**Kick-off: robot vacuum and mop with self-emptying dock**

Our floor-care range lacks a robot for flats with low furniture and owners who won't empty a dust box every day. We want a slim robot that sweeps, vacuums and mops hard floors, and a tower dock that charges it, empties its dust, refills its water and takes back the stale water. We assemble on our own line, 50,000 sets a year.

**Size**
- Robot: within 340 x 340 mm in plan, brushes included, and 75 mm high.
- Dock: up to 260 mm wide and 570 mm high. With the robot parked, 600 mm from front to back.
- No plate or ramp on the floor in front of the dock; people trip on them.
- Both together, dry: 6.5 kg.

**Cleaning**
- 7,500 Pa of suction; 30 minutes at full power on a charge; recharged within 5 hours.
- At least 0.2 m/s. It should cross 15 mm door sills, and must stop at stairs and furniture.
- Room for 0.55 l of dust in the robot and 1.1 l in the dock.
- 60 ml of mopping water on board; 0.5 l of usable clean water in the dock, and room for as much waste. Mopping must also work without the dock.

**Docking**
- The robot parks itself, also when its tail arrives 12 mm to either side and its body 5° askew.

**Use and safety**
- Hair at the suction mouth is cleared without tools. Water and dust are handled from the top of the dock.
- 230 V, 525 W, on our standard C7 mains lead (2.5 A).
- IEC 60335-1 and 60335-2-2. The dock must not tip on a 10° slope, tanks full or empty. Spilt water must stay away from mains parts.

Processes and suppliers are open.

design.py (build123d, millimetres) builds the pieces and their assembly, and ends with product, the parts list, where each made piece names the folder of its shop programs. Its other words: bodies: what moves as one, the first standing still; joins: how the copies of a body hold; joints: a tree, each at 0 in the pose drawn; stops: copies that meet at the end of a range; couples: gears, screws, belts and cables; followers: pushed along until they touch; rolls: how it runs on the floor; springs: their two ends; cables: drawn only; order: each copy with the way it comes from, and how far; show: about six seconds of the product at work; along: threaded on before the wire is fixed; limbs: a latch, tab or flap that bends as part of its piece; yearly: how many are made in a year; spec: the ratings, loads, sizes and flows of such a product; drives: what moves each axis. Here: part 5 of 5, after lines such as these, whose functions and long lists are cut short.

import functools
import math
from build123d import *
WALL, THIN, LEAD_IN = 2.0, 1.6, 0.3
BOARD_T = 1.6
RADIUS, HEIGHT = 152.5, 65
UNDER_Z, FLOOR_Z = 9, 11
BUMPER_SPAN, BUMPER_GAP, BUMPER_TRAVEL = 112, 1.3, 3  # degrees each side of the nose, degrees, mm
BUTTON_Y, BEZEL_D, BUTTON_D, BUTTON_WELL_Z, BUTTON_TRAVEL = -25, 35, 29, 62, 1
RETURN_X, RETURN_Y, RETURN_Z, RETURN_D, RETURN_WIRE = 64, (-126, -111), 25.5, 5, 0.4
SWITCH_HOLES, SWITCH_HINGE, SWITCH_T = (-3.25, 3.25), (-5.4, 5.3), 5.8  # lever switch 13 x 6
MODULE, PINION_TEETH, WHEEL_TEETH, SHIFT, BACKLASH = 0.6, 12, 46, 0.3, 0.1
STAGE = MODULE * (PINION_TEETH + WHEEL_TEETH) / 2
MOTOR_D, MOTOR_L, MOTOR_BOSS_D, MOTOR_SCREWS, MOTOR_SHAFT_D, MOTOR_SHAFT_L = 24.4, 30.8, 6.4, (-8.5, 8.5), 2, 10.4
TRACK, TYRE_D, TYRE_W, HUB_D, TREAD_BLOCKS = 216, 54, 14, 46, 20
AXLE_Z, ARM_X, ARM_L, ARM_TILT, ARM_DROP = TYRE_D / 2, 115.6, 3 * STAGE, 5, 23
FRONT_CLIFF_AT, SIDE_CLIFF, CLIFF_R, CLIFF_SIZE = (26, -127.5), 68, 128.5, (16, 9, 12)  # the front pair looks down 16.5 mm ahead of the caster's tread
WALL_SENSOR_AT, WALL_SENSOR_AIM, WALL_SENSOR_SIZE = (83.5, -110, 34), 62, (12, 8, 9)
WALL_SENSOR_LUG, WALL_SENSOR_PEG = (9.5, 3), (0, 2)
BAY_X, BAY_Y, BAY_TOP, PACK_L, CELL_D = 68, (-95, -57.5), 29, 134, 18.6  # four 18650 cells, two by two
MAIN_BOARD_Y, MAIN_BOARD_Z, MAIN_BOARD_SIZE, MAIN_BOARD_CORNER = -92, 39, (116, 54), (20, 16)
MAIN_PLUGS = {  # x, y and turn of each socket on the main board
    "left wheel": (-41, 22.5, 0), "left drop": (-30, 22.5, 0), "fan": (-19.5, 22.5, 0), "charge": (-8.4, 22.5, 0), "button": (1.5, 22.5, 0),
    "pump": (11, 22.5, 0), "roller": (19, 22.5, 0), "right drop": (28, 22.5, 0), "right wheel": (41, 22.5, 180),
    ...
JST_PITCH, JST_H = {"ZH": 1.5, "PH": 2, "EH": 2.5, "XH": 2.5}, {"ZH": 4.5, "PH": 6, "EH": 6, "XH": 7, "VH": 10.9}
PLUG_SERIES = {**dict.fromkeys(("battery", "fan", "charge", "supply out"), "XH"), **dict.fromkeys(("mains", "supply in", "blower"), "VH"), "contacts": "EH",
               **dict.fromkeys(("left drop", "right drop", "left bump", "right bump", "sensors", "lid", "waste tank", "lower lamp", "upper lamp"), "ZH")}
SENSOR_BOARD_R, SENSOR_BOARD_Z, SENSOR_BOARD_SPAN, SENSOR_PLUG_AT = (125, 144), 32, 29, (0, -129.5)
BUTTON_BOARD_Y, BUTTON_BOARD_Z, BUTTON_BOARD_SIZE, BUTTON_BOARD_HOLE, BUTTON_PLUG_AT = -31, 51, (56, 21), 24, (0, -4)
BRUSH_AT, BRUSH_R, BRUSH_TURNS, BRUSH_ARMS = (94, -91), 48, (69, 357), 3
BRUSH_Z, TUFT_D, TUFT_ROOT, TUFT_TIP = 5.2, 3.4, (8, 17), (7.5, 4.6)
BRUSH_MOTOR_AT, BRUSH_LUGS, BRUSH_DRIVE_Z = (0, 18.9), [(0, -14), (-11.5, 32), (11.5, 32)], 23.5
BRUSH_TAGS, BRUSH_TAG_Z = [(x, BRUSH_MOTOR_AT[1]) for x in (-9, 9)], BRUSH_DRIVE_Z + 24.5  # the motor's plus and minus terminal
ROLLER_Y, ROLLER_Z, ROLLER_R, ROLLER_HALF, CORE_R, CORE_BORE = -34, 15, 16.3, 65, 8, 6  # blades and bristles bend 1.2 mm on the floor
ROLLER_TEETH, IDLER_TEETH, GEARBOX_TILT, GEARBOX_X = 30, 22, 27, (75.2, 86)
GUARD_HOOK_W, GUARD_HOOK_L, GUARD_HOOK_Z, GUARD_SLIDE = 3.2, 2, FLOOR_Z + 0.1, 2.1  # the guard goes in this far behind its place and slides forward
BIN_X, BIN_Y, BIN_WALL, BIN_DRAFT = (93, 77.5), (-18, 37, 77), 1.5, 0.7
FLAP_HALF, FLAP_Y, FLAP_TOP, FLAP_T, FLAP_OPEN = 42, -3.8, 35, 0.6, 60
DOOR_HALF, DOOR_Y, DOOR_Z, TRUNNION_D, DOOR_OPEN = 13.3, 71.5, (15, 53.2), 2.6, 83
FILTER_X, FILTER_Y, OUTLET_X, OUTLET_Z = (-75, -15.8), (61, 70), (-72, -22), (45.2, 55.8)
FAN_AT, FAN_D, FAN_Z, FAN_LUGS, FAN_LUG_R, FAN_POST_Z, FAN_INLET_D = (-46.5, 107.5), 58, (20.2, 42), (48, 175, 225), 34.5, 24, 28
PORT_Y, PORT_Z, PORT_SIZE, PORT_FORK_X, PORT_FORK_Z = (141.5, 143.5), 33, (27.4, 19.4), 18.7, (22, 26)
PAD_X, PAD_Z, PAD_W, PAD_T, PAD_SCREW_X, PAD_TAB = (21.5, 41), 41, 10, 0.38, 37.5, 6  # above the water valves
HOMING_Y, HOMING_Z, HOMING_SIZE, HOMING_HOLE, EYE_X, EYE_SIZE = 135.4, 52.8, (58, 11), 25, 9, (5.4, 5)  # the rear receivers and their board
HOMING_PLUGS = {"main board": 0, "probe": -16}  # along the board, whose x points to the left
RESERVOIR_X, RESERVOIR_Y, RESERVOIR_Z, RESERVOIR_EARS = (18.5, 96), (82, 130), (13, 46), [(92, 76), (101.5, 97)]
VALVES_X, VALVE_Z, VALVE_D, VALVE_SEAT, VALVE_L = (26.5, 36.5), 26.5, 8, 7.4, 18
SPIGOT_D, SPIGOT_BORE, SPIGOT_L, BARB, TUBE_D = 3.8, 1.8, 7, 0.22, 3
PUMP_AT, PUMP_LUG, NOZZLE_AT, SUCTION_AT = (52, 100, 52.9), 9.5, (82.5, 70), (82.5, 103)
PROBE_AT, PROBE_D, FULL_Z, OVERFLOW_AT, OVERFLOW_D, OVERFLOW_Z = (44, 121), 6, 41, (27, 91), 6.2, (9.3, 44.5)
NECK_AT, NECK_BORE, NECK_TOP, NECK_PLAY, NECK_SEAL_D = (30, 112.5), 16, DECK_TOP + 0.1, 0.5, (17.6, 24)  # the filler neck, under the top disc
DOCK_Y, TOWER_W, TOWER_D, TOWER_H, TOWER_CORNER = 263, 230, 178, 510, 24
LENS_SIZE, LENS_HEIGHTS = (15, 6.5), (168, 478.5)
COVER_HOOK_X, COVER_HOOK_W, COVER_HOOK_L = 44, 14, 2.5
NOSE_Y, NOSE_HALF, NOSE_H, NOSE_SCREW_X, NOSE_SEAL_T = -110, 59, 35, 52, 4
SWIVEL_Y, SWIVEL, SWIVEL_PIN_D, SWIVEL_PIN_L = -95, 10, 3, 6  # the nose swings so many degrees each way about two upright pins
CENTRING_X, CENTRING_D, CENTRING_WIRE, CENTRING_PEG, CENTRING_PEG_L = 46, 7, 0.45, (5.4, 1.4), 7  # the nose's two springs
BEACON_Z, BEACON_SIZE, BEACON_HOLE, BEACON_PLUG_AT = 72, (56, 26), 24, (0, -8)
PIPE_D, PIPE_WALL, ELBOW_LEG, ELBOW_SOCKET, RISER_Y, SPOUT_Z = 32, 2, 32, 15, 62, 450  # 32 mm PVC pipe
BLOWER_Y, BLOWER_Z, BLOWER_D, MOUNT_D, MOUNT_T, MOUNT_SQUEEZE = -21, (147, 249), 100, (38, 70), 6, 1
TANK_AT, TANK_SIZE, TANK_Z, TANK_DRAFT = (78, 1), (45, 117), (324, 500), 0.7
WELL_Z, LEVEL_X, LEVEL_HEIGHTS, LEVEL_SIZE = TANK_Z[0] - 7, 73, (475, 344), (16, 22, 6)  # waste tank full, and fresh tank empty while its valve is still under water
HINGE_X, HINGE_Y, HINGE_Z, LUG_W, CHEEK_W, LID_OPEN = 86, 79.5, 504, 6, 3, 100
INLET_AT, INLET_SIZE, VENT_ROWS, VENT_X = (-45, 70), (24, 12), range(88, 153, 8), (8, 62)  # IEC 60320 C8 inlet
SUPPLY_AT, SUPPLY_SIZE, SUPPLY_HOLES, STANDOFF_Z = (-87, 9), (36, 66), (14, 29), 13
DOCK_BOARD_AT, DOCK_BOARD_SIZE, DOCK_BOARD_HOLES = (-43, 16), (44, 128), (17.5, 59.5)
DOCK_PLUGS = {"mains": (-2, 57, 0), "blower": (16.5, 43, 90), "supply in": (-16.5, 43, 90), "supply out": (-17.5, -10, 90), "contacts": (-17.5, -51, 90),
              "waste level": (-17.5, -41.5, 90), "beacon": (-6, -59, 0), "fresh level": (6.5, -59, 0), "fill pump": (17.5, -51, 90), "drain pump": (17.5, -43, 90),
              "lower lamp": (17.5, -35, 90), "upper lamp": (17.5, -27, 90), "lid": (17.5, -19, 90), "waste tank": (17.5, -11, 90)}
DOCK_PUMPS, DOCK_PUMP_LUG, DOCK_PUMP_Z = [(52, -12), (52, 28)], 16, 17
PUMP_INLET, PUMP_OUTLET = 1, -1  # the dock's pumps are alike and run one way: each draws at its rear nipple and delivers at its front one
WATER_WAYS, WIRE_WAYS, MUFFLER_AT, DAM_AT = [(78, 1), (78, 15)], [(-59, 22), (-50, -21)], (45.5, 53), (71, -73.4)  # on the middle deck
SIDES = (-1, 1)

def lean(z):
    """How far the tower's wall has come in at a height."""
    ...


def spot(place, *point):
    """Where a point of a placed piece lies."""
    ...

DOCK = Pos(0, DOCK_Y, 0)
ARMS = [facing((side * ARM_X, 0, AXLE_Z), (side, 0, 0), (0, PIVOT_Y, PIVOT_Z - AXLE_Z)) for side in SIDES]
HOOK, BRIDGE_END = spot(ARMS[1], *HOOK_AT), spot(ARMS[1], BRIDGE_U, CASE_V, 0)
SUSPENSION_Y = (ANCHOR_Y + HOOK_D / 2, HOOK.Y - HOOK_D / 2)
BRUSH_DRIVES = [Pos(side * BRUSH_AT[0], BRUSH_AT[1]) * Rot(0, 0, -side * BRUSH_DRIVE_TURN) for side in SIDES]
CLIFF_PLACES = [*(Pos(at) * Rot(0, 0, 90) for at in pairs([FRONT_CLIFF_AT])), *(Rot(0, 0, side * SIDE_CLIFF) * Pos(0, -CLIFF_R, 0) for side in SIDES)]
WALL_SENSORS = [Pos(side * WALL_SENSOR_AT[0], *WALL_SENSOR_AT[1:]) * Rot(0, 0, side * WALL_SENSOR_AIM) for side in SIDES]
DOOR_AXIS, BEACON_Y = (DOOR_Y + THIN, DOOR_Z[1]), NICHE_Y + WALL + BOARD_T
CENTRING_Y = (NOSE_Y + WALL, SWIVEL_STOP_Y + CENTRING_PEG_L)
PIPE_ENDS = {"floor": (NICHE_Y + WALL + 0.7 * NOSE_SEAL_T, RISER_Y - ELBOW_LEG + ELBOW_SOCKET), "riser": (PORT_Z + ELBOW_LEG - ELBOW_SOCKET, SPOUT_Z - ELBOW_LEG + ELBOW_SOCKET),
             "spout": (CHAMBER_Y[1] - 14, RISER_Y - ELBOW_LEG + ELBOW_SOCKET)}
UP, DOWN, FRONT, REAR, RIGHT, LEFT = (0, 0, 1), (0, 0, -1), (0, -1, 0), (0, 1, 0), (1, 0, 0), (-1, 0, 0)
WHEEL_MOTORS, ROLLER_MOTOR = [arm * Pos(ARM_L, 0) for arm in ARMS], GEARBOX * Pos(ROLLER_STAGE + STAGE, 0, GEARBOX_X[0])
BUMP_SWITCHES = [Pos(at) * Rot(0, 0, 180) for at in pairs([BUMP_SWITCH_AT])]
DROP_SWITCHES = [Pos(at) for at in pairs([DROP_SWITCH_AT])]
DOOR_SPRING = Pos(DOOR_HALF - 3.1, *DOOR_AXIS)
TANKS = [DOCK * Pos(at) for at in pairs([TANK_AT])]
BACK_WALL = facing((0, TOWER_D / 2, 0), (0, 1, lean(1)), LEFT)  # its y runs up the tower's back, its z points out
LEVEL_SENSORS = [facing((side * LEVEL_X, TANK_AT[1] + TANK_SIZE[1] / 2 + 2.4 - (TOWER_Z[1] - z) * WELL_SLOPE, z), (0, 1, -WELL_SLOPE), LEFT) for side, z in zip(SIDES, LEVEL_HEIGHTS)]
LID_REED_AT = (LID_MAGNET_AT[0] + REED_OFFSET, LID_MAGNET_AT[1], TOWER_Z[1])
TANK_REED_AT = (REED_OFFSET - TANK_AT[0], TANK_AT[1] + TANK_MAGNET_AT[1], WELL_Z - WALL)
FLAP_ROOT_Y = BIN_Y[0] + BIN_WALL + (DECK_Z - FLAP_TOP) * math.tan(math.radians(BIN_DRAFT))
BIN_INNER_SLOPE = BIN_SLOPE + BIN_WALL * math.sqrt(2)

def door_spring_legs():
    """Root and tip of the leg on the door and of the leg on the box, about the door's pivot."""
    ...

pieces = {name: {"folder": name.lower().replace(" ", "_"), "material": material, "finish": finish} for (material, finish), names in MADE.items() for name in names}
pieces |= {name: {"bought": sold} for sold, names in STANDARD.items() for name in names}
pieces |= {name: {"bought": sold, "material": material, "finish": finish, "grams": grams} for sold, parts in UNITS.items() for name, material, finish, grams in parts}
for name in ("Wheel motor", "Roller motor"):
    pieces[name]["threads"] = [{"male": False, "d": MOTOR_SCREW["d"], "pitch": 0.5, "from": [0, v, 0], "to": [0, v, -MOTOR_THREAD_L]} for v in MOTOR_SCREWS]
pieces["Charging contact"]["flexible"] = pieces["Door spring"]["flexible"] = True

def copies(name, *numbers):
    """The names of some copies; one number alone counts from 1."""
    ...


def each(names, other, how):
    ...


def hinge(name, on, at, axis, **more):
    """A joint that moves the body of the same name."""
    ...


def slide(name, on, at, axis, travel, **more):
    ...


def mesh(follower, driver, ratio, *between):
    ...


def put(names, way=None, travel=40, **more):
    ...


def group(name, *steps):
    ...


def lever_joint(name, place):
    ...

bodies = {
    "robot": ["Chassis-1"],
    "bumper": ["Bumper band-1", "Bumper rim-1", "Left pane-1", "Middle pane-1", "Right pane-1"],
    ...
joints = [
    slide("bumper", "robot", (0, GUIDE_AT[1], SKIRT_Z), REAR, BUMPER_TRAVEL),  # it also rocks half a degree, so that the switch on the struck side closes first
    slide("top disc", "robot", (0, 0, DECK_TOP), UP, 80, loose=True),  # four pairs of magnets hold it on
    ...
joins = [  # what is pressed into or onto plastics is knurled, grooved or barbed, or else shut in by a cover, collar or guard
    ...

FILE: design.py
    *each([*copies("Mop magnet", 2), *copies("Hook tape", 2)], "Mop plate-1", "glue"), *[[f"Mop magnet-{n}", f"Chassis magnet-{n}", "magnet"] for n in (1, 2)],
    *each(copies("Foot", 4), "Dock floor-1", "glue"), *each(["Window-1", "Indicator lens-1"], "Base shell-1", "glue"), ["Beacon niche-1", "Window-1", "glue"],
    *each(["Port seal-1", "Docking magnet-2"], "Dock nose-1", "glue"), ["Pipe seal-1", "Beacon niche-1", "glue"], ["Mains inlet-1", "Base cover-1", "snap"], ["Indicator lens-2", "Tower shell-1", "glue"],
    *each(copies("Nose pin", 2), "Beacon niche-1", "press"), ["Port seal-2", "Beacon niche-1", "glue"],
    *[[f"Lamp-{n}", f"Indicator lens-{n}", "glue"] for n in (1, 2)], *each(copies("Muffler", 2), "Middle deck-1", "glue"), ["Motor filter-1", "Bag chamber-1", "rests"],
    *each(["Floor pipe-1", "Riser pipe-1"], "Elbow-1", "press"), *each(["Riser pipe-1", "Spout pipe-1"], "Elbow-2", "press"), ["Spout pipe-1", "Bag chamber-1", "glue"],
    ["Dust bag-1", "Spout pipe-1", "press"],  # its collar's rubber lip grips the spout by hand force
    ["Floor pipe-1", "Dock floor-1", "glue"], *each(["Lid gasket-1", "Lid sensor-1", "Tank sensor-1", *copies("Level sensor", 2), "Catch magnet-1"], "Top deck-1", "glue"),
    ["Tank magnet-1", "Water tank-1", "press"],
    *each(copies("Hinge pin", 2), "Top deck-1", "press"), *each(["Lid magnet-1", "Catch magnet-2"], "Dock lid-1", "glue")]
couples = [mesh("idler", "roller", -ROLLER_TEETH / IDLER_TEETH, "Idler gear-1", "Roller gear-1"), mesh("roller rotor", "idler", -WHEEL_TEETH / PINION_TEETH, "Motor pinion-3", "Idler gear-1")]
stops = [*[{"joint": "bumper", "at": at, "between": ["Bumper band-1", "Chassis-1"]} for at in (0, BUMPER_TRAVEL)],
         {"joint": "button", "at": 0, "between": ["Button-1", "Bezel-1"]}, {"joint": "button", "at": BUTTON_TRAVEL, "between": ["Button-1", "Top disc-1"]},
         {"joint": "box door", "at": 0, "between": ["Box door-1", "Dust box-1"]}, {"joint": "box door", "at": DOOR_OPEN, "between": ["Box door-1", "Air duct-1"]},
         *[{"joint": "nose", "at": side * SWIVEL, "between": ["Dock nose-1", "Beacon niche-1"]} for side in SIDES],
         {"joint": "lid", "at": LID_OPEN, "between": ["Dock lid-1", "Top deck-1"]}]
followers = [{"joint": "plunger", "between": ["Switch plunger-1", "Button-1"], "toward": -1}]
springs = [{"copy": "Door spring-1", **{end: [body, list(spot(DOOR_SPRING, *tip))] for end, body, (_, tip) in zip(("to", "from"), ("box door", "dust box"), door_spring_legs())}}]
springs += [{"copy": f"Nose spring-{n}", **{end: [body, list(spot(DOCK, side * CENTRING_X, y, PORT_Z))] for end, body, y in zip(("from", "to"), ("nose", "dock"), CENTRING_Y)}}
            for n, side in zip((1, 2), SIDES)]
drives = [{"joint": "roller", "by": ["Roller motor-1", "Roller motor shaft-1"], "rated": 0.012, "peak": 0.055, "speed": 6500},
          {"joint": "fan", "by": ["Fan-1", "Fan impeller-1"], "rated": 0.006, "peak": 0.008, "speed": 270000},
          {"joint": "blower", "by": ["Blower-1", "Blower rotor-1"], "rated": 0.1, "peak": 0.3, "speed": 180000}]
limbs = [{"name": "inlet flap", "of": "Inlet flap-1", "box": [[-FLAP_HALF - 1, FLAP_ROOT_Y + 1.4, FLOOR_Z], [FLAP_HALF + 1, 0, FLAP_TOP]],
          "at": [0, FLAP_ROOT_Y + 1.4, BIN_INNER_SLOPE - FLAP_ROOT_Y - 1], "axis": list(RIGHT), "range": [0, FLAP_OPEN]}]
side_groups = []

for n, side, hand, arm in zip((1, 2), SIDES, ("left", "right"), ARMS):
    case, housing = f"{hand.title()} gear case-1", f"{hand.title()} wheel housing-1"
    two, three, outboard, inboard = (2 * n - 1, 2 * n), (3 * n - 2, 3 * n - 1, 3 * n), (side, 0, 0), (-side, 0, 0)
    (first, second), pins, tufts = copies("Cluster gear", *two), copies("Gear pin", *two), copies("Brush tuft", *three)
    inner, outer = (copies(f"Axle bearing {ring} ring", *two) for ring in ("inner", "outer"))
    tank, tank_magnet = (("waste tank", ["Tank magnet-1"]), ("fresh tank", []))[n - 1]
    bodies |= {
        f"{hand} arm": [case, f"Gear cover-{n}", *copies("Gear cover screw", *three), f"Wheel motor-{n}", *copies("Wheel motor screw", *two), f"Encoder board-{n}", *pins, *outer],
        f"{hand} wheel": [f"Wheel axle-{n}", f"Wheel hub-{n}", f"Tyre-{n}", f"Output gear-{n}", *inner],
        f"{hand} second gear": [second], f"{hand} first gear": [first], f"{hand} rotor": [f"Wheel motor shaft-{n}", f"Motor pinion-{n}", f"Encoder magnet-{n}"],
        f"{hand} brush": [f"Brush shaft-{n}", f"Brush hub-{n}", f"Brush screw-{n}", *tufts],
        f"{hand} bump lever": [f"Bump lever-{n}"], f"{hand} drop lever": [f"Drop lever-{n}"], tank: [f"Water tank-{n}", f"Tank cap-{n}", f"Tank plug-{n}", f"Tank valve-{n}", *tank_magnet]}
    joints += [hinge(f"{hand} arm", "robot", spot(arm, ARM_L, 0, 0), RIGHT, range=[0, ARM_DROP], lifted=True),
               *[hinge(f"{hand} {name}", f"{hand} arm", spot(arm, k * STAGE, 0, 0), RIGHT) for k, name in enumerate(("wheel", "second gear", "first gear", "rotor"))],
               hinge(f"{hand} brush", "robot", (side * BRUSH_AT[0], BRUSH_AT[1], BRUSH_Z), (0, 0, -side)),
               lever_joint(f"{hand} bump lever", BUMP_SWITCHES[n - 1]), lever_joint(f"{hand} drop lever", DROP_SWITCHES[n - 1]),
               slide(tank, "dock", spot(TANKS[n - 1], 0, 0, TANK_Z[0]), UP, 185, comes_out=True, holds_by="hand", after={"lid": LID_OPEN})]
    joins += [*each([*pins, *outer], case, "press"), *each([*inner, f"Wheel hub-{n}", f"Output gear-{n}"], f"Wheel axle-{n}", "press"), [f"Tyre-{n}", f"Wheel hub-{n}", "overmould"],
              *each([f"Motor pinion-{n}", f"Encoder magnet-{n}"], f"Wheel motor shaft-{n}", "press"), [f"Encoder board-{n}", f"Wheel motor-{n}", "solder"],
              [f"Drop switch-{n}", housing, "glue"], *[[f"Brush hub-{n}", tuft, "overmould"] for tuft in tufts],
              [f"Tank cap-{n}", f"Water tank-{n}", "weld"], [f"Tank valve-{n}", f"Water tank-{n}", "press"], [f"Tank plug-{n}", f"Tank cap-{n}", "press"]]
    couples += [mesh(f"{hand} {follower}", f"{hand} {driver}", -WHEEL_TEETH / PINION_TEETH, *between) for follower, driver, between in (
        ("second gear", "wheel", (second, f"Output gear-{n}")), ("first gear", "second gear", (first, second)), ("rotor", "first gear", (f"Motor pinion-{n}", first)))]
    stops += [{"joint": f"{hand} arm", "at": at, "between": [case, housing]} for at in (0, ARM_DROP)]
    followers += [{"joint": f"{hand} bump lever", "between": [f"Bump lever-{n}", "Bumper band-1"], "toward": -1}, {"joint": f"{hand} drop lever", "between": [f"Drop lever-{n}", case], "toward": -1}]
    springs += [{"copy": f"Bumper spring-{n}", "from": ["bumper", [side * RETURN_X, RETURN_Y[0], RETURN_Z]], "to": ["robot", [side * RETURN_X, RETURN_Y[1], RETURN_Z]]},
                {"copy": f"Suspension spring-{n}", "from": ["robot", [side * HOOK.X, SUSPENSION_Y[0], HOOK.Z]], "to": [f"{hand} arm", [side * HOOK.X, SUSPENSION_Y[1], HOOK.Z]]}]
    drives += [{"joint": f"{hand} wheel", "by": [f"Wheel motor-{n}", f"Wheel motor shaft-{n}"], "rated": 0.12, "peak": 0.4, "speed": 530},
               {"joint": f"{hand} brush", "by": [f"Brush drive-{n}", f"Brush shaft-{n}"], "rated": 0.02, "peak": 0.05, "speed": 900}]
    side_groups += [
        group(f"{hand} wheel", put(f"Wheel hub-{n}"), put(f"Tyre-{n}", outboard)),
        # The axle is pressed into its first bearing on an anvil under the inner ring; a sleeve on the outer ring takes both into the case
        group(f"{hand} axle", put([inner[1], outer[1]]), put(f"Wheel axle-{n}", outboard)),
        # A flat ram bears on both rings of the second bearing, while the axle's end stands on the anvil
        group(f"{hand} arm", put(case), put(f"@{hand} axle", outboard), put([inner[0], outer[0]], inboard), put([f"Wheel motor-{n}", f"Wheel motor shaft-{n}"], inboard, 60),
              put(copies("Wheel motor screw", *two), outboard), put(f"Encoder board-{n}", inboard), put(f"Encoder magnet-{n}", inboard), put(f"Motor pinion-{n}", outboard),
              put(pins, outboard), put(f"@{hand} wheel", inboard), put(first, outboard), put(second, outboard), put(f"Output gear-{n}", outboard),
              put(f"Gear cover-{n}", outboard), put(copies("Gear cover screw", *three), outboard)),
        group(f"{hand} housing", put(housing), put([f"Drop switch-{n}", f"Drop lever-{n}"], DOWN)),
        # The hub is moulded round all three tufts in one shot
        group(f"{hand} brush", put(f"Brush hub-{n}"), *[put(tuft, spot(Rot(0, 0, BRUSH_TURNS[n - 1] + k * 360 / BRUSH_ARMS), 1, 0, 0), 15) for k, tuft in enumerate(tufts)]),
        group(tank, put(f"Water tank-{n}"), put([f"Tank valve-{n}", *tank_magnet], DOWN), put(f"Tank cap-{n}", UP), put(f"Tank plug-{n}", UP))]

order = [
    *side_groups,
    group("caster", put("Caster fork-1"), put("Caster wheel-1", DOWN), put("Caster pin-1", RIGHT)),
    group("roller", put("Roller core-1"), put([*copies("Roller blade", 2), *copies("Bristle row", 2)], RIGHT, 140), put("Idle cap-1", LEFT), put("Drive cap-1", RIGHT),
          *[put([f"Roller bearing inner ring-{n}", f"Roller bearing outer ring-{n}"], way) for n, way in ((1, LEFT), (2, RIGHT))], put("Roller gear-1", RIGHT)),
    group("gearbox", put("Roller gearbox-1"), put(["Roller motor-1", "Roller motor shaft-1"], LEFT, 60), put([*copies("Roller motor screw", 2), "Idler pin-1"], RIGHT),
          put("Motor pinion-3", RIGHT), put("Idler gear-1", RIGHT), put("Gearbox cover-1", RIGHT), put(copies("Gearbox cover screw", 2), RIGHT)),
    group("guard", put("Roller guard-1"), put("Floor lip-1", DOWN)),
    group("bumper", put("Bumper band-1"), put("Left pane-1", UP), put("Right pane-1", UP), put("Middle pane-1", UP), put("Bumper rim-1", UP)),
    group("fan", put(["Fan-1", "Fan impeller-1"]), put([*copies("Fan grommet", 3), "Fan seal-1"], UP)),
    group("port", put("Port plate-1"), put([*copies("Charging pad", 2), "Docking magnet-1"], REAR), put(copies("Pad screw", 2), REAR), put("Homing board-1", FRONT),
          put(copies("Homing board screw", 2), FRONT)),
    group("duct", put("Air duct-1"), put("Duct seal-1", FRONT), put("@port", REAR)),
    group("sensors", put("Sensor board-1"), put("Sensor shade-1", UP)),
    group("reservoir", put("Reservoir-1"), put("Reservoir lid-1", UP), put(["Mop pump-1", "Hose elbow-1", "Level probe-1"], UP), put(copies("Mop pump screw", 2), UP)),
    group("button board", put("Button board-1"), put(["Button switch-1", "Switch plunger-1"], UP)),
    group("shell", put("Upper shell-1"), put(copies("Shell magnet", 4), UP), put(["@button board", "Neck seal-1"], DOWN), put(copies("Button board screw", 2), DOWN)),
    group("disc", put("Top disc-1"), put(copies("Disc magnet", 4), DOWN), put("Button-1", UP), put("Bezel-1", UP)),
    group("door", put("Box door-1"), put("Door spring-1", RIGHT)),
    group("box lid", put("Box lid-1"), put("Filter seal-1", DOWN)),
    group("dust box", put("Dust box-1"), put(["Pleated filter-1", "Inlet flap-1"], UP, 60), put("Prefilter-1", UP, 60), put("@door", UP, 60), put("@box lid", UP)),
    group("mop", put("Mop plate-1"), put(copies("Mop magnet", 2), UP), put(copies("Hook tape", 2), DOWN), put("Mop cloth-1", DOWN)),
    group("niche", put("Beacon niche-1"), put(["Beacon board-1", "Pipe seal-1"], REAR), put(copies("Beacon board screw", 2), REAR), put("Port seal-2", FRONT)),
    *[group(f"lens {n}", put(f"Indicator lens-{n}"), put(f"Lamp-{n}", REAR)) for n in (1, 2)],
    group("base", put("Base shell-1"), put("Window-1", path=[[0, 20, 0], [0, 0, -160]]), put("@niche", path=[[0, 40, 0], [0, 0, -160]]),
          put("@lens 1", path=[[0, 30, 0], [0, 0, 40]])),
    group("base cover", put("Base cover-1"), put("Mains inlet-1", REAR)),
    group("nose", put("Dock nose-1"), put(["Port seal-1", "Docking magnet-2"], FRONT, 50), put(copies("Charging contact", 2), FRONT, 50), put(copies("Nose screw", 2), FRONT, 55)),
    group("blower", put("Middle deck-1"), put(["Blower mount-1", *copies("Muffler", 2)], UP, 120), put(["Blower-1", "Blower rotor-1"], UP, 120), put("Blower mount-2", UP),
          put("Bag chamber-1", UP), put(copies("Chamber screw", 4), DOWN, 120)),
    group("floor pipe", put("Floor pipe-1"), put("Elbow-1", REAR)),
    group("riser", put("Riser pipe-1"), put("Elbow-2", UP)),
    group("tower", put("Tower shell-1"), put("@lens 2", path=[[0, 30, 0], [0, 0, 40]])),
    group("top deck", put("Top deck-1"), put(["Lid sensor-1", "Tank sensor-1"], DOWN, 200), put(copies("Level sensor", 2), REAR), put(["Lid gasket-1", "Catch magnet-1"], UP)),
    group("lid", put("Dock lid-1"), put(["Lid magnet-1", "Catch magnet-2"], DOWN)),
    group("dock", put("Dock floor-1"), put(copies("Foot", 4), DOWN), put(["Power supply-1", "Dock board-1", *copies("Dock pump", 2), "@floor pipe"], UP, 200),
          put([*copies("Supply screw", 4), *copies("Dock board screw", 4), *copies("Dock pump screw", 4)], UP, 200), put("@base", UP, 200), put(copies("Nose spring", 2), FRONT),
          put("@nose", FRONT, 80), put("Nose pin-1", DOWN), put("Nose pin-2", UP, 150), put("@blower", UP, 80), put(copies("Column screw", 4), DOWN, 200), put("@riser", UP, 460),
          put("Spout pipe-1", path=[[0, -40, 0], [0, 0, 80]]), put("@tower", UP, 320), put("@top deck", UP, 200), put(copies("Top deck screw", 4), UP), put("Motor filter-1", UP, 250),
          put("Dust bag-1", path=[[0, -10, 0], [0, 0, 250]]), put(["@waste tank", "@fresh tank"], UP, 200), put("@lid", UP), put("Hinge pin-1", LEFT, 90), put("Hinge pin-2", RIGHT, 90),
          # Through the open back the hoses go onto the wells' spigots, and the leads down through the middle deck into their sockets; then the covers close it
          put(["@base cover", "Tower cover-1"], path=[[0, 0, COVER_HOOK_L + 0.4], [0, 40, 0]]), put(copies("Cover screw", 4), REAR)),
    put("Chassis-1"), put(["@caster", *copies("Battery pad", 2), *copies("Chassis magnet", 2)], DOWN), put(copies("Caster screw", 2), UP),
    put([*copies("Cliff sensor", 4), "Throat seal-1"], UP, 60),
    *[put([f"{fixed}-{n}", f"{moving}-{n}"], UP, 60) for fixed, moving in (("Bump switch", "Bump lever"), ("Brush drive", "Brush shaft")) for n in (1, 2)],
    put(copies("Brush drive screw", 6), UP), put(copies("Wall sensor", 2), UP), put(copies("Wall sensor screw", 2), UP),
    put(["@left arm", "@right arm", "@gearbox", "@fan", "@reservoir"], UP, 60),
    put([*copies("Gearbox screw", 2), *copies("Fan screw", 3), *copies("Reservoir screw", 2)], UP), put(["@left housing", "@right housing", "@duct"], UP, 60),
    put([*copies("Housing screw", 6), "Duct screw-1", *copies("Suspension spring", 2)], UP), put(copies("Port valve", 2), REAR),
    put("@bumper", UP, 60), put(copies("Bumper spring", 2), path=[[0, 0, 10], [0, 20, 0], [0, 0, 40]]), put("@sensors", path=[[0, 0, 12], [0, 15, 0], [0, 0, 30]]),
    put(copies("Sensor board screw", 2), UP), put("Main board-1", UP), put(copies("Main board screw", 4), UP), put("@shell", UP, 60), put(copies("Shell screw", 6), DOWN, 60),
    put(["@roller", "Battery-1", "@mop"], DOWN), put("@guard", path=[[0, GUARD_SLIDE, 0], [0, 0, -40]]), put("Battery door-1", DOWN),
    put([*copies("Battery door screw", 4), "@left brush", "@right brush"], DOWN),
    put(copies("Brush screw", 2), DOWN), put(["@dust box", "Filler plug-1"], UP, 60), put("@disc", UP), put("@dock", REAR, 60)]

LANE_X, CROSS_Y, HIGH_Z, OVER_HOUSING_Z = 96.4, -24.5, 54.5, 57.8  # cable ways beside and ahead of the dust box and under the deck
SOCKET_H, TAG_PITCH = JST_H["PH"], 5.08  # the small boards' sockets, and the lever switch's tags
WIRE_D, MULTICORE_D, POWER_D, HOSE_D, HOSE_X = {"ZH": 1, "PH": 1.2}, 2.4, 2.6, 5, 98.5  # silicone hose 3 x 5
RED, BROWN, BLUE, SHEATH, HOSE = "red plastic", "brown plastic", "blue plastic", "black plastic", "clear"


def rounded(corners, radius):
    """Points and directions along straight runs with rounded corners."""
    points = [Vector(corner) for corner in corners]
    ways = [(b - a).normalized() for a, b in zip(points, points[1:])]
    through = [(points[0], ways[0])]
    for corner, before, after in zip(points[1:], ways, ways[1:]):
        reach = radius * math.tan(math.radians(before.get_angle(after)) / 2)
        through += [(corner - before * reach, before), (corner + after * reach, after)]
    return [*through, (points[-1], ways[-1])]


def laid(d, finish, through, on, to=None):
    owners = [on] * (len(through) - 1) + [to or on]
    return {"d": d, "finish": finish, "through": [[body, list(spot(DOCK, *at) if on == "dock" else at), list(way)] for body, (at, way) in zip(owners, through)]}


def cable(d, finish, *corners, on="robot", to=None):
    """Its bends have a radius of three diameters, and its end may ride on another body."""
    return laid(d, finish, rounded(corners, 3 * d), on, to)


def pair(*corners, row=RIGHT, ends=(), on="robot", series="PH"):
    """A red and a black wire side by side, from two pins in that row; they may part to two ends."""
    d, pitch = WIRE_D[series], JST_PITCH[series]
    middle, beside = rounded(corners, 3 * d + pitch / 2), [Vector(row) * pitch / 2]
    for (_, before), (_, after) in zip(middle, middle[1:]):
        axis = before.cross(after)
        beside.append(beside[-1].rotate(Axis((0, 0, 0), axis), before.get_angle(after)) if axis.length > 1e-6 else beside[-1])
    wires = [[(at + step * side, way) for (at, way), step in zip(middle, beside)] for side in SIDES]
    for wire, end in zip(sorted(wires, key=lambda wire: wire[-1][0].X), sorted(ends)):
        wire[-1] = (Vector(end), wire[-1][1])
    return [laid(d, finish, wire, on) for finish, wire in zip((RED, SHEATH), wires)]


def series_of(name):
    return PLUG_SERIES.get(name, "PH")


def from_main(name, z, pin=0):
    """Up out of a socket of the main board."""
    x, y, _ = MAIN_PLUGS[name]
    return down(x + pin, MAIN_BOARD_Y + y, MAIN_BOARD_Z + BOARD_T + JST_H[series_of(name)], z)


def from_dock(name, z, pin=0):
    """Up out of a socket of the dock's board."""
    x, y, _ = spot(Pos(DOCK_BOARD_AT) * Pos(DOCK_PLUGS[name][:2]) * Rot(0, 0, DOCK_PLUGS[name][2]), pin, 0, 0)
    return down(x, y, STANDOFF_Z + BOARD_T + JST_H[series_of(name)], z)


def from_nipple(pump, side, z):
    """Out of a dock pump's nipple and up by the side wall."""
    x, y = DOCK_PUMPS[pump][0] + 31, DOCK_PUMPS[pump][1] + 6 * side
    return [(x, y, DOCK_PUMP_Z), *down(HOSE_X, y, DOCK_PUMP_Z, z)]


def down(x, y, start, end):
    """An upright run."""
    return [(x, y, start), (x, y, end)]


# Rails. Mains 230 V through a T4 A fuse feeds the 19 V 1.25 A supply and, by a 16 A relay, an inrush thermistor and a varistor, the blower (2.2 A).
# Dock: 19 V drives both pumps (0.1 A each, AO3400A) and the charging contacts (0.8 A, resettable fuse); an L78L05 gives 5 V to controller, beacon, lamps, reeds and level sensors.
# Robot: the contacts' 19 V feeds a BQ24650, which charges the pack by itself, even a flat one (0.8 A to 16.8 V), and turns the main switch on.
# The 14.4 V pack (4.5 A on two pins a pole, fused at 7 A) feeds all else through that switch, a transistor that the button or the dock turns on and the controller holds.
# Behind it are the wheels (a DRV8870 each, limited to 0.4 A), roller (0.5 A), side brushes (0.15 A each) and pump (an AO3400A each) and the fan (2.8 A, its own driver);
# an AP63203 gives 3.3 V to controller, radio, encoders, cliff and wall sensors, sensor board, homing board with the level probe, and button.
# The two brush drives are alike: the red wire goes to the left one's plus terminal and to the right one's minus terminal, so that both brushes sweep inward.
# The button, a dropped wheel or a cliff stops all drives; a long press, a low pack or a hung controller opens the main switch. The open lid stops the blower.
# A full or missing waste tank stops the drain pump. An empty or missing fresh tank stops the fill pump, and so does a full reservoir: the robot keys its charger,
# which the dock's shunt shows. Each load has the cable that leaves the socket of its name.
tab_y, nipple_x, loop_z, homing_y = PORT_Y[1] - PAD_TAB, PUMP_AT[0] + 20, MAIN_BOARD_Z - 3.3, HOMING_Y - SOCKET_H
past_neck_y = NECK_AT[1] + NECK_SEAL_D[1] / 2
battery_x, battery_y = MAIN_PLUGS["battery"][0] + 9.2, MAIN_BOARD_Y + MAIN_PLUGS["battery"][1]
cables = [
    # The battery's plug is under the board, in reach through the hatch in the bay's roof; a loop lets the pack come out first
    cable(POWER_D, SHEATH, *[(x, y, loop_z) for x, y in ((battery_x, battery_y), (-32, battery_y), (-12, -66), (24, -66), (24, -85))], *down(-26, -85, loop_z, UNDER_Z + CELL_D)),
    # The button's lead has a loop, so that it is plugged in with the shell held 100 mm up
    cable(MULTICORE_D, SHEATH, *from_main("button", HIGH_Z), *[(x, y, HIGH_Z) for x, y in ((9, -108), (-14, -108), (-14, -58), (0, -50), (0, BUTTON_BOARD_Y - BUTTON_BOARD_SIZE[1] / 2))]),
    cable(MULTICORE_D, SHEATH, *from_main("homing", HIGH_Z), (6, -60, 52), (6, -31, 46.5), (42, -27, 46.5), (62, -27, 51.5), (LANE_X, -27, 51.5), (LANE_X, 98, 52.5), (84, 115.5, 55),
          (46, 126.5, 57.2), (23, 126.5, 57.2), (12, 115.5, 55), (0, 115.5, 55), (0, homing_y, HOMING_Z)),
    *pair(*down(*PROBE_AT, RESERVOIR_Z[1] + THIN + 1.5, 54.5), (NECK_AT[0] + 4, past_neck_y, HOMING_Z), *[(-HOMING_PLUGS["probe"], y, HOMING_Z) for y in (past_neck_y, homing_y)], row=REAR),
    cable(MULTICORE_D, SHEATH, *from_main("sensors", HIGH_Z), *down(*SENSOR_PLUG_AT, HIGH_Z, SENSOR_BOARD_Z + BOARD_T + SOCKET_H)),
    cable(POWER_D, SHEATH, *from_main("fan", 56.2), (-21.5, -56, 55.2), (-27, -42, 46), (-31, CROSS_Y, 45), (-LANE_X, CROSS_Y, 45), (-LANE_X, 36, 51.6), (-LANE_X, 66, 51.6), *down(-88, 97, 51.6, 16.5), (-57.3, 97, 16.5)),
    *[cable(1.6, finish, *from_main("charge", 54.5, side * JST_PITCH["XH"] / 2), (2 * side - 19, CROSS_Y, 41.5 - side), (-LANE_X, CROSS_Y, 41.5 - side), (-LANE_X, 36, 48 - side), (-LANE_X, 100, 48 - side),
            (-62, 131, 48 - side), *way, (side * PAD_X[0], tab_y - 5.2, PAD_Z - 3), (side * PAD_X[0], tab_y, PAD_Z - 3))
      for side, finish, way in zip(SIDES, (RED, SHEATH), ([(-PAD_X[0], tab_y - 5.2, 49)], [(-30, 131, 47), (-16, 126, 49.3), (14, 126, 49.3), (PAD_X[0], tab_y - 5.2, 49.3)]))],
    cable(MULTICORE_D, SHEATH, *from_main("pump", 56.3), (11, -22.5, 43), (40, -22.5, 43), (70, -22.5, 57.3), (LANE_X, -22.5, 57.3), (LANE_X, 80.5, 57.3), (28, 80.5, 57.3),
          (28, *PUMP_AT[1:]), (PUMP_AT[0] - 15, *PUMP_AT[1:])),
    cable(1.4, SHEATH, *from_main("roller", 55, 1), (24, -56, 46.5), (35, -54, 46.5), spot(ROLLER_MOTOR, 9, 0, -MOTOR_L - 1.5)),
    cable(1.4, RED, *from_main("roller", 56, -1), (21, -50, 40), spot(ROLLER_MOTOR, -9, 0, -MOTOR_L - 1.5)),
    cable(TUBE_D, HOSE, (VALVES_X[0], PORT_Y[1] - VALVE_L + 1, VALVE_Z), *down(VALVES_X[0], 112, VALVE_Z, RESERVOIR_Z[0] + 2.5)),  # the dock drains through this dip tube
    cable(TUBE_D, HOSE, *down(*SUCTION_AT, RESERVOIR_Z[1] + THIN - 7, RESERVOIR_Z[0] + 2.5)),
    cable(TUBE_D, HOSE, *[(x, SUCTION_AT[1], PUMP_AT[2]) for x in (SUCTION_AT[0] - 6, nipple_x)]),
    cable(TUBE_D, HOSE, *[(x, PUMP_AT[1] - 3, PUMP_AT[2]) for x in (nipple_x, NOZZLE_AT[0])], *down(*NOZZLE_AT, PUMP_AT[2], UNDER_Z + 0.5))]
for n, (side, hand) in enumerate(zip(SIDES, ("left", "right"))):
    drop_tags, bump_tags = ([tuple(spot(places[n], x, -5, SWITCH_T / 2)) for x in (0, -TAG_PITCH)] for places in (DROP_SWITCHES, BUMP_SWITCHES))  # NO, and COM under the lever's hinge
    (drop_x, drop_y, drop_z), (bump_x, bump_y, bump_z) = ((Vector(first) + Vector(second)) / 2 for first, second in (drop_tags, bump_tags))
    window_x = side * (TRACK - TAG_PITCH) / 2  # where the drop switch's lead goes down through the wheel housing
    encoder, brush = spot(WHEEL_MOTORS[n], 8.6, 4 * side, -MOTOR_L - 4), spot(BRUSH_DRIVES[n], *BRUSH_MOTOR_AT, 0)
    brush_tags = [tuple(spot(BRUSH_DRIVES[n], *tag, BRUSH_TAG_Z)) for tag in BRUSH_TAGS]
    side_cliff, cliff_z, wall = CLIFF_PLACES[2 + n].position, FLOOR_Z + CLIFF_SIZE[2] + 1.5, spot(WALL_SENSORS[n], *WALL_SENSOR_PEG, WALL_SENSOR_SIZE[2])
    cables += [
        cable(MULTICORE_D, SHEATH, *from_main(f"{hand} wheel", HIGH_Z), (side * 38, -27, HIGH_Z), (side * LANE_X, -27, HIGH_Z), (side * LANE_X, 44, HIGH_Z),
              (encoder.X, encoder.Y, HIGH_Z), encoder, to=f"{hand} arm"),
        *pair(*from_main(f"{hand} drop", 51.6), (side * 33, -34, 51.6), (side * 50, -34, 51.6), (side * 70, -34, OVER_HOUSING_Z), (window_x, -34, OVER_HOUSING_Z),
              (window_x, drop_y - 8, OVER_HOUSING_Z), (drop_x, drop_y - 3.2, drop_z), (drop_x, drop_y, drop_z), ends=drop_tags, series="ZH"),
        *pair(*from_main(f"{hand} brush", 52), (brush.X, brush.Y, 52), row=REAR, ends=brush_tags),
        *pair(*from_main(f"{hand} bump", 52), *down(side * 48.8, -113, 52, bump_z), (bump_x, bump_y, bump_z), ends=bump_tags, series="ZH"),
        cable(MULTICORE_D, SHEATH, *from_main(f"{hand} side cliff", 55), *down(side_cliff.X, side_cliff.Y, 55, cliff_z + 1.5)),
        cable(MULTICORE_D, SHEATH, *from_main(f"{hand} front cliff", 55), *down(side * 57, -109, 55, cliff_z), (side * 41, -104, cliff_z),
              *[(side * FRONT_CLIFF_AT[0], y, cliff_z) for y in (-104, FRONT_CLIFF_AT[1] + 4)]),
        cable(MULTICORE_D, SHEATH, *from_main(f"{hand} wall", HIGH_Z), *down(wall.X, wall.Y, HIGH_Z, wall.Z))]

contact_end, lamp_y = (NOSE_Y - 1.2, PAD_Z), [lean(z) - TOWER_D / 2 + 11 for z in LENS_HEIGHTS]
(signal_x, signal_y), blower_way, wire_x, gutter_y = WIRE_WAYS[0], WIRE_WAYS[1], NOSE_SCREW_X - 8, DAM_AT[1] - 4.2
waste_level, fresh_level = (spot(place, 0, -LEVEL_SIZE[1] / 2, LEVEL_SIZE[2] / 2) for place in LEVEL_SENSORS)
spigot_z = WELL_Z - WALL - SPIGOT_L

cables += [cable(d, finish, *corners, on="dock") for d, finish, *corners in [
    # The inlet's wires have a loop, so that they are plugged in with the cover held off
    *[(2.2, finish, *from_dock("mains", 38, side * 3.96), *down(INLET_AT[0] + side * 4.3, 20, 44, INLET_AT[1]), spot(BACK_WALL, -INLET_AT[0] - side * 4.3, INLET_AT[1], WALL - 22))
      for side, finish in zip(SIDES, (BROWN, BLUE))],
    (4, SHEATH, *from_dock("supply in", 42), *down(SUPPLY_AT[0], SUPPLY_AT[1] + 29, 42, STANDOFF_Z + 9)),
    (3, SHEATH, *from_dock("supply out", 42), *down(SUPPLY_AT[0], SUPPLY_AT[1] - 29, 42, STANDOFF_Z + 9)),
    (4, SHEATH, *from_dock("blower", 70), *down(*blower_way, 130, 196), (-31, BLOWER_Y, 196)),
    (MULTICORE_D, SHEATH, *from_dock("beacon", BEACON_Z + BEACON_PLUG_AT[1]), *[(0, y, BEACON_Z + BEACON_PLUG_AT[1]) for y in (-38, BEACON_Y + SOCKET_H)]),
    (MULTICORE_D, SHEATH, *from_dock("waste level", 90), *down(signal_x - 4, signal_y + 3, 150, 230), (waste_level.X, 68, 300), (waste_level.X, 68, 430), waste_level),
    (MULTICORE_D, SHEATH, *from_dock("fresh level", 90), *down(signal_x + 1, signal_y + 4.5, 150, 225), (-40, 38, 275), (40, 38, 275), (fresh_level.X, fresh_level.Y, 295), fresh_level),
    # Fresh water goes from the right tank to the outer spigot; the inner one draws the reservoir's stale water into the left tank, by a hose that stays over the gutter
    (HOSE_D, HOSE, *from_nipple(0, PUMP_INLET, 110), *down(*TANK_AT, 160, spigot_z)),
    (HOSE_D, HOSE, *from_nipple(1, PUMP_OUTLET, 110), *down(*WATER_WAYS[1], 160, 204), *[(x, y, 204) for x, y in ((92, -8), (92, -52), (64, gutter_y), (-64, gutter_y), (-TANK_AT[0], -58))],
     *down(-TANK_AT[0], TANK_AT[1], 240, spigot_z))]]
# Two wires and two hoses end on the nose; they slide in the niche's openings, and their loops behind it take up the swing
cables += [cable(d, finish, *corners, on="dock", to="nose") for d, finish, *corners in [
    (1.6, RED, *from_dock("contacts", PAD_Z, -JST_PITCH["EH"] / 2), (-36, -42, PAD_Z), (-36, -70, PAD_Z), (-wire_x, -90, PAD_Z), (-wire_x, *contact_end)),
    (1.6, SHEATH, *from_dock("contacts", 55, JST_PITCH["EH"] / 2), (20, -42, 55), (36, -46, PAD_Z), (36, -70, PAD_Z), (wire_x, -90, PAD_Z), (wire_x, *contact_end)),
    *[(HOSE_D, HOSE, *from_nipple(pump, nipple, 54), (x, DOCK_PUMPS[pump][1] - 6, 39.5), (x, -38, 34), (x, -66, VALVE_Z), (x, NOSE_Y + WALL + SPIGOT_L, VALVE_Z))
      for pump, (x, nipple) in enumerate(zip(reversed(VALVES_X), (PUMP_OUTLET, PUMP_INLET)))]]]
cables += [wire for name, z, *corners in [
    *[(name, 60, *down(x - 18, y, 60, DOCK_PUMP_Z + 11)) for name, (x, y) in zip(("fill pump", "drain pump"), DOCK_PUMPS)],
    ("lower lamp", 75, *down(-42, -50, 115, 150), (-20, -72, 150), *down(0, lamp_y[0] - 2, 150, LENS_HEIGHTS[0] - 0.25)),
    ("upper lamp", 75, *down(signal_x + 4, signal_y - 2, 140, 260), *down(-56, -66, 300, 440), (-50, -76, 455), *down(0, lamp_y[1] - 2, 455, LENS_HEIGHTS[1] - 0.25)),
    ("lid", 70, *down(signal_x, signal_y - 3, 140, 255), *down(*LID_REED_AT[:2], 295, LID_REED_AT[2] - 4)),
    ("waste tank", 65, *down(signal_x - 4, signal_y - 2, 140, 250), *down(*TANK_REED_AT[:2], 285, TANK_REED_AT[2] - 4))]
    for wire in pair(*from_dock(name, z), *corners, row=REAR, on="dock", series=series_of(name))]

product = {
    "name": "Robot vacuum and mop with self-emptying dock", "yearly": 50000,
    "pieces": pieces, "bodies": bodies, "joins": joins, "joints": joints, "stops": stops, "couples": couples, "followers": followers, "springs": springs, "limbs": limbs, "drives": drives,
    "rolls": {"along": list(FRONT), "wheels": [["left wheel", "Tyre-1"], ["right wheel", "Tyre-2"], ["caster wheel", "Caster wheel-1"]]},
    "cables": cables, "order": order,
    "show": [{"move": {"roll": 220, "dock": 220, "left brush": 900, "right brush": 900, "roller": 1800, "fan": 3600, "inlet flap": FLAP_OPEN}, "seconds": 2.5, "steady": True},
             {"move": {"bumper": BUMPER_TRAVEL}, "seconds": 0.3},
             {"move": {"roll": 0, "dock": 0, "bumper": 0, "left brush": 1620, "right brush": 1620}, "seconds": 1.8},
             {"move": {"blower": 3600, "box door": 70}, "seconds": 0.6}, {"move": {"box door": 0, "inlet flap": 0, "lid": LID_OPEN}, "seconds": 1}],
    "spec": {"grams": 5900,
             "size": [2 * RADIUS, None, TOWER_H], "volts": 230, "watts": 525,
             "flows": [{"of": "air", "in": [0, ROLLER_Y + ROLLER_R + 1, FLOOR_Z + 2], "out": [FAN_AT[0], FILTER_Y[0] - 8, PORT_Z], "open": {"inlet flap": FLAP_OPEN}, "bore": 6},
                       {"of": "air", "in": [0, BIN_Y[1], PORT_Z], "out": [0, DOCK_Y + PIPE_ENDS["spout"][0] + 2, SPOUT_Z], "open": {"box door": 70}, "bore": 12}]}}
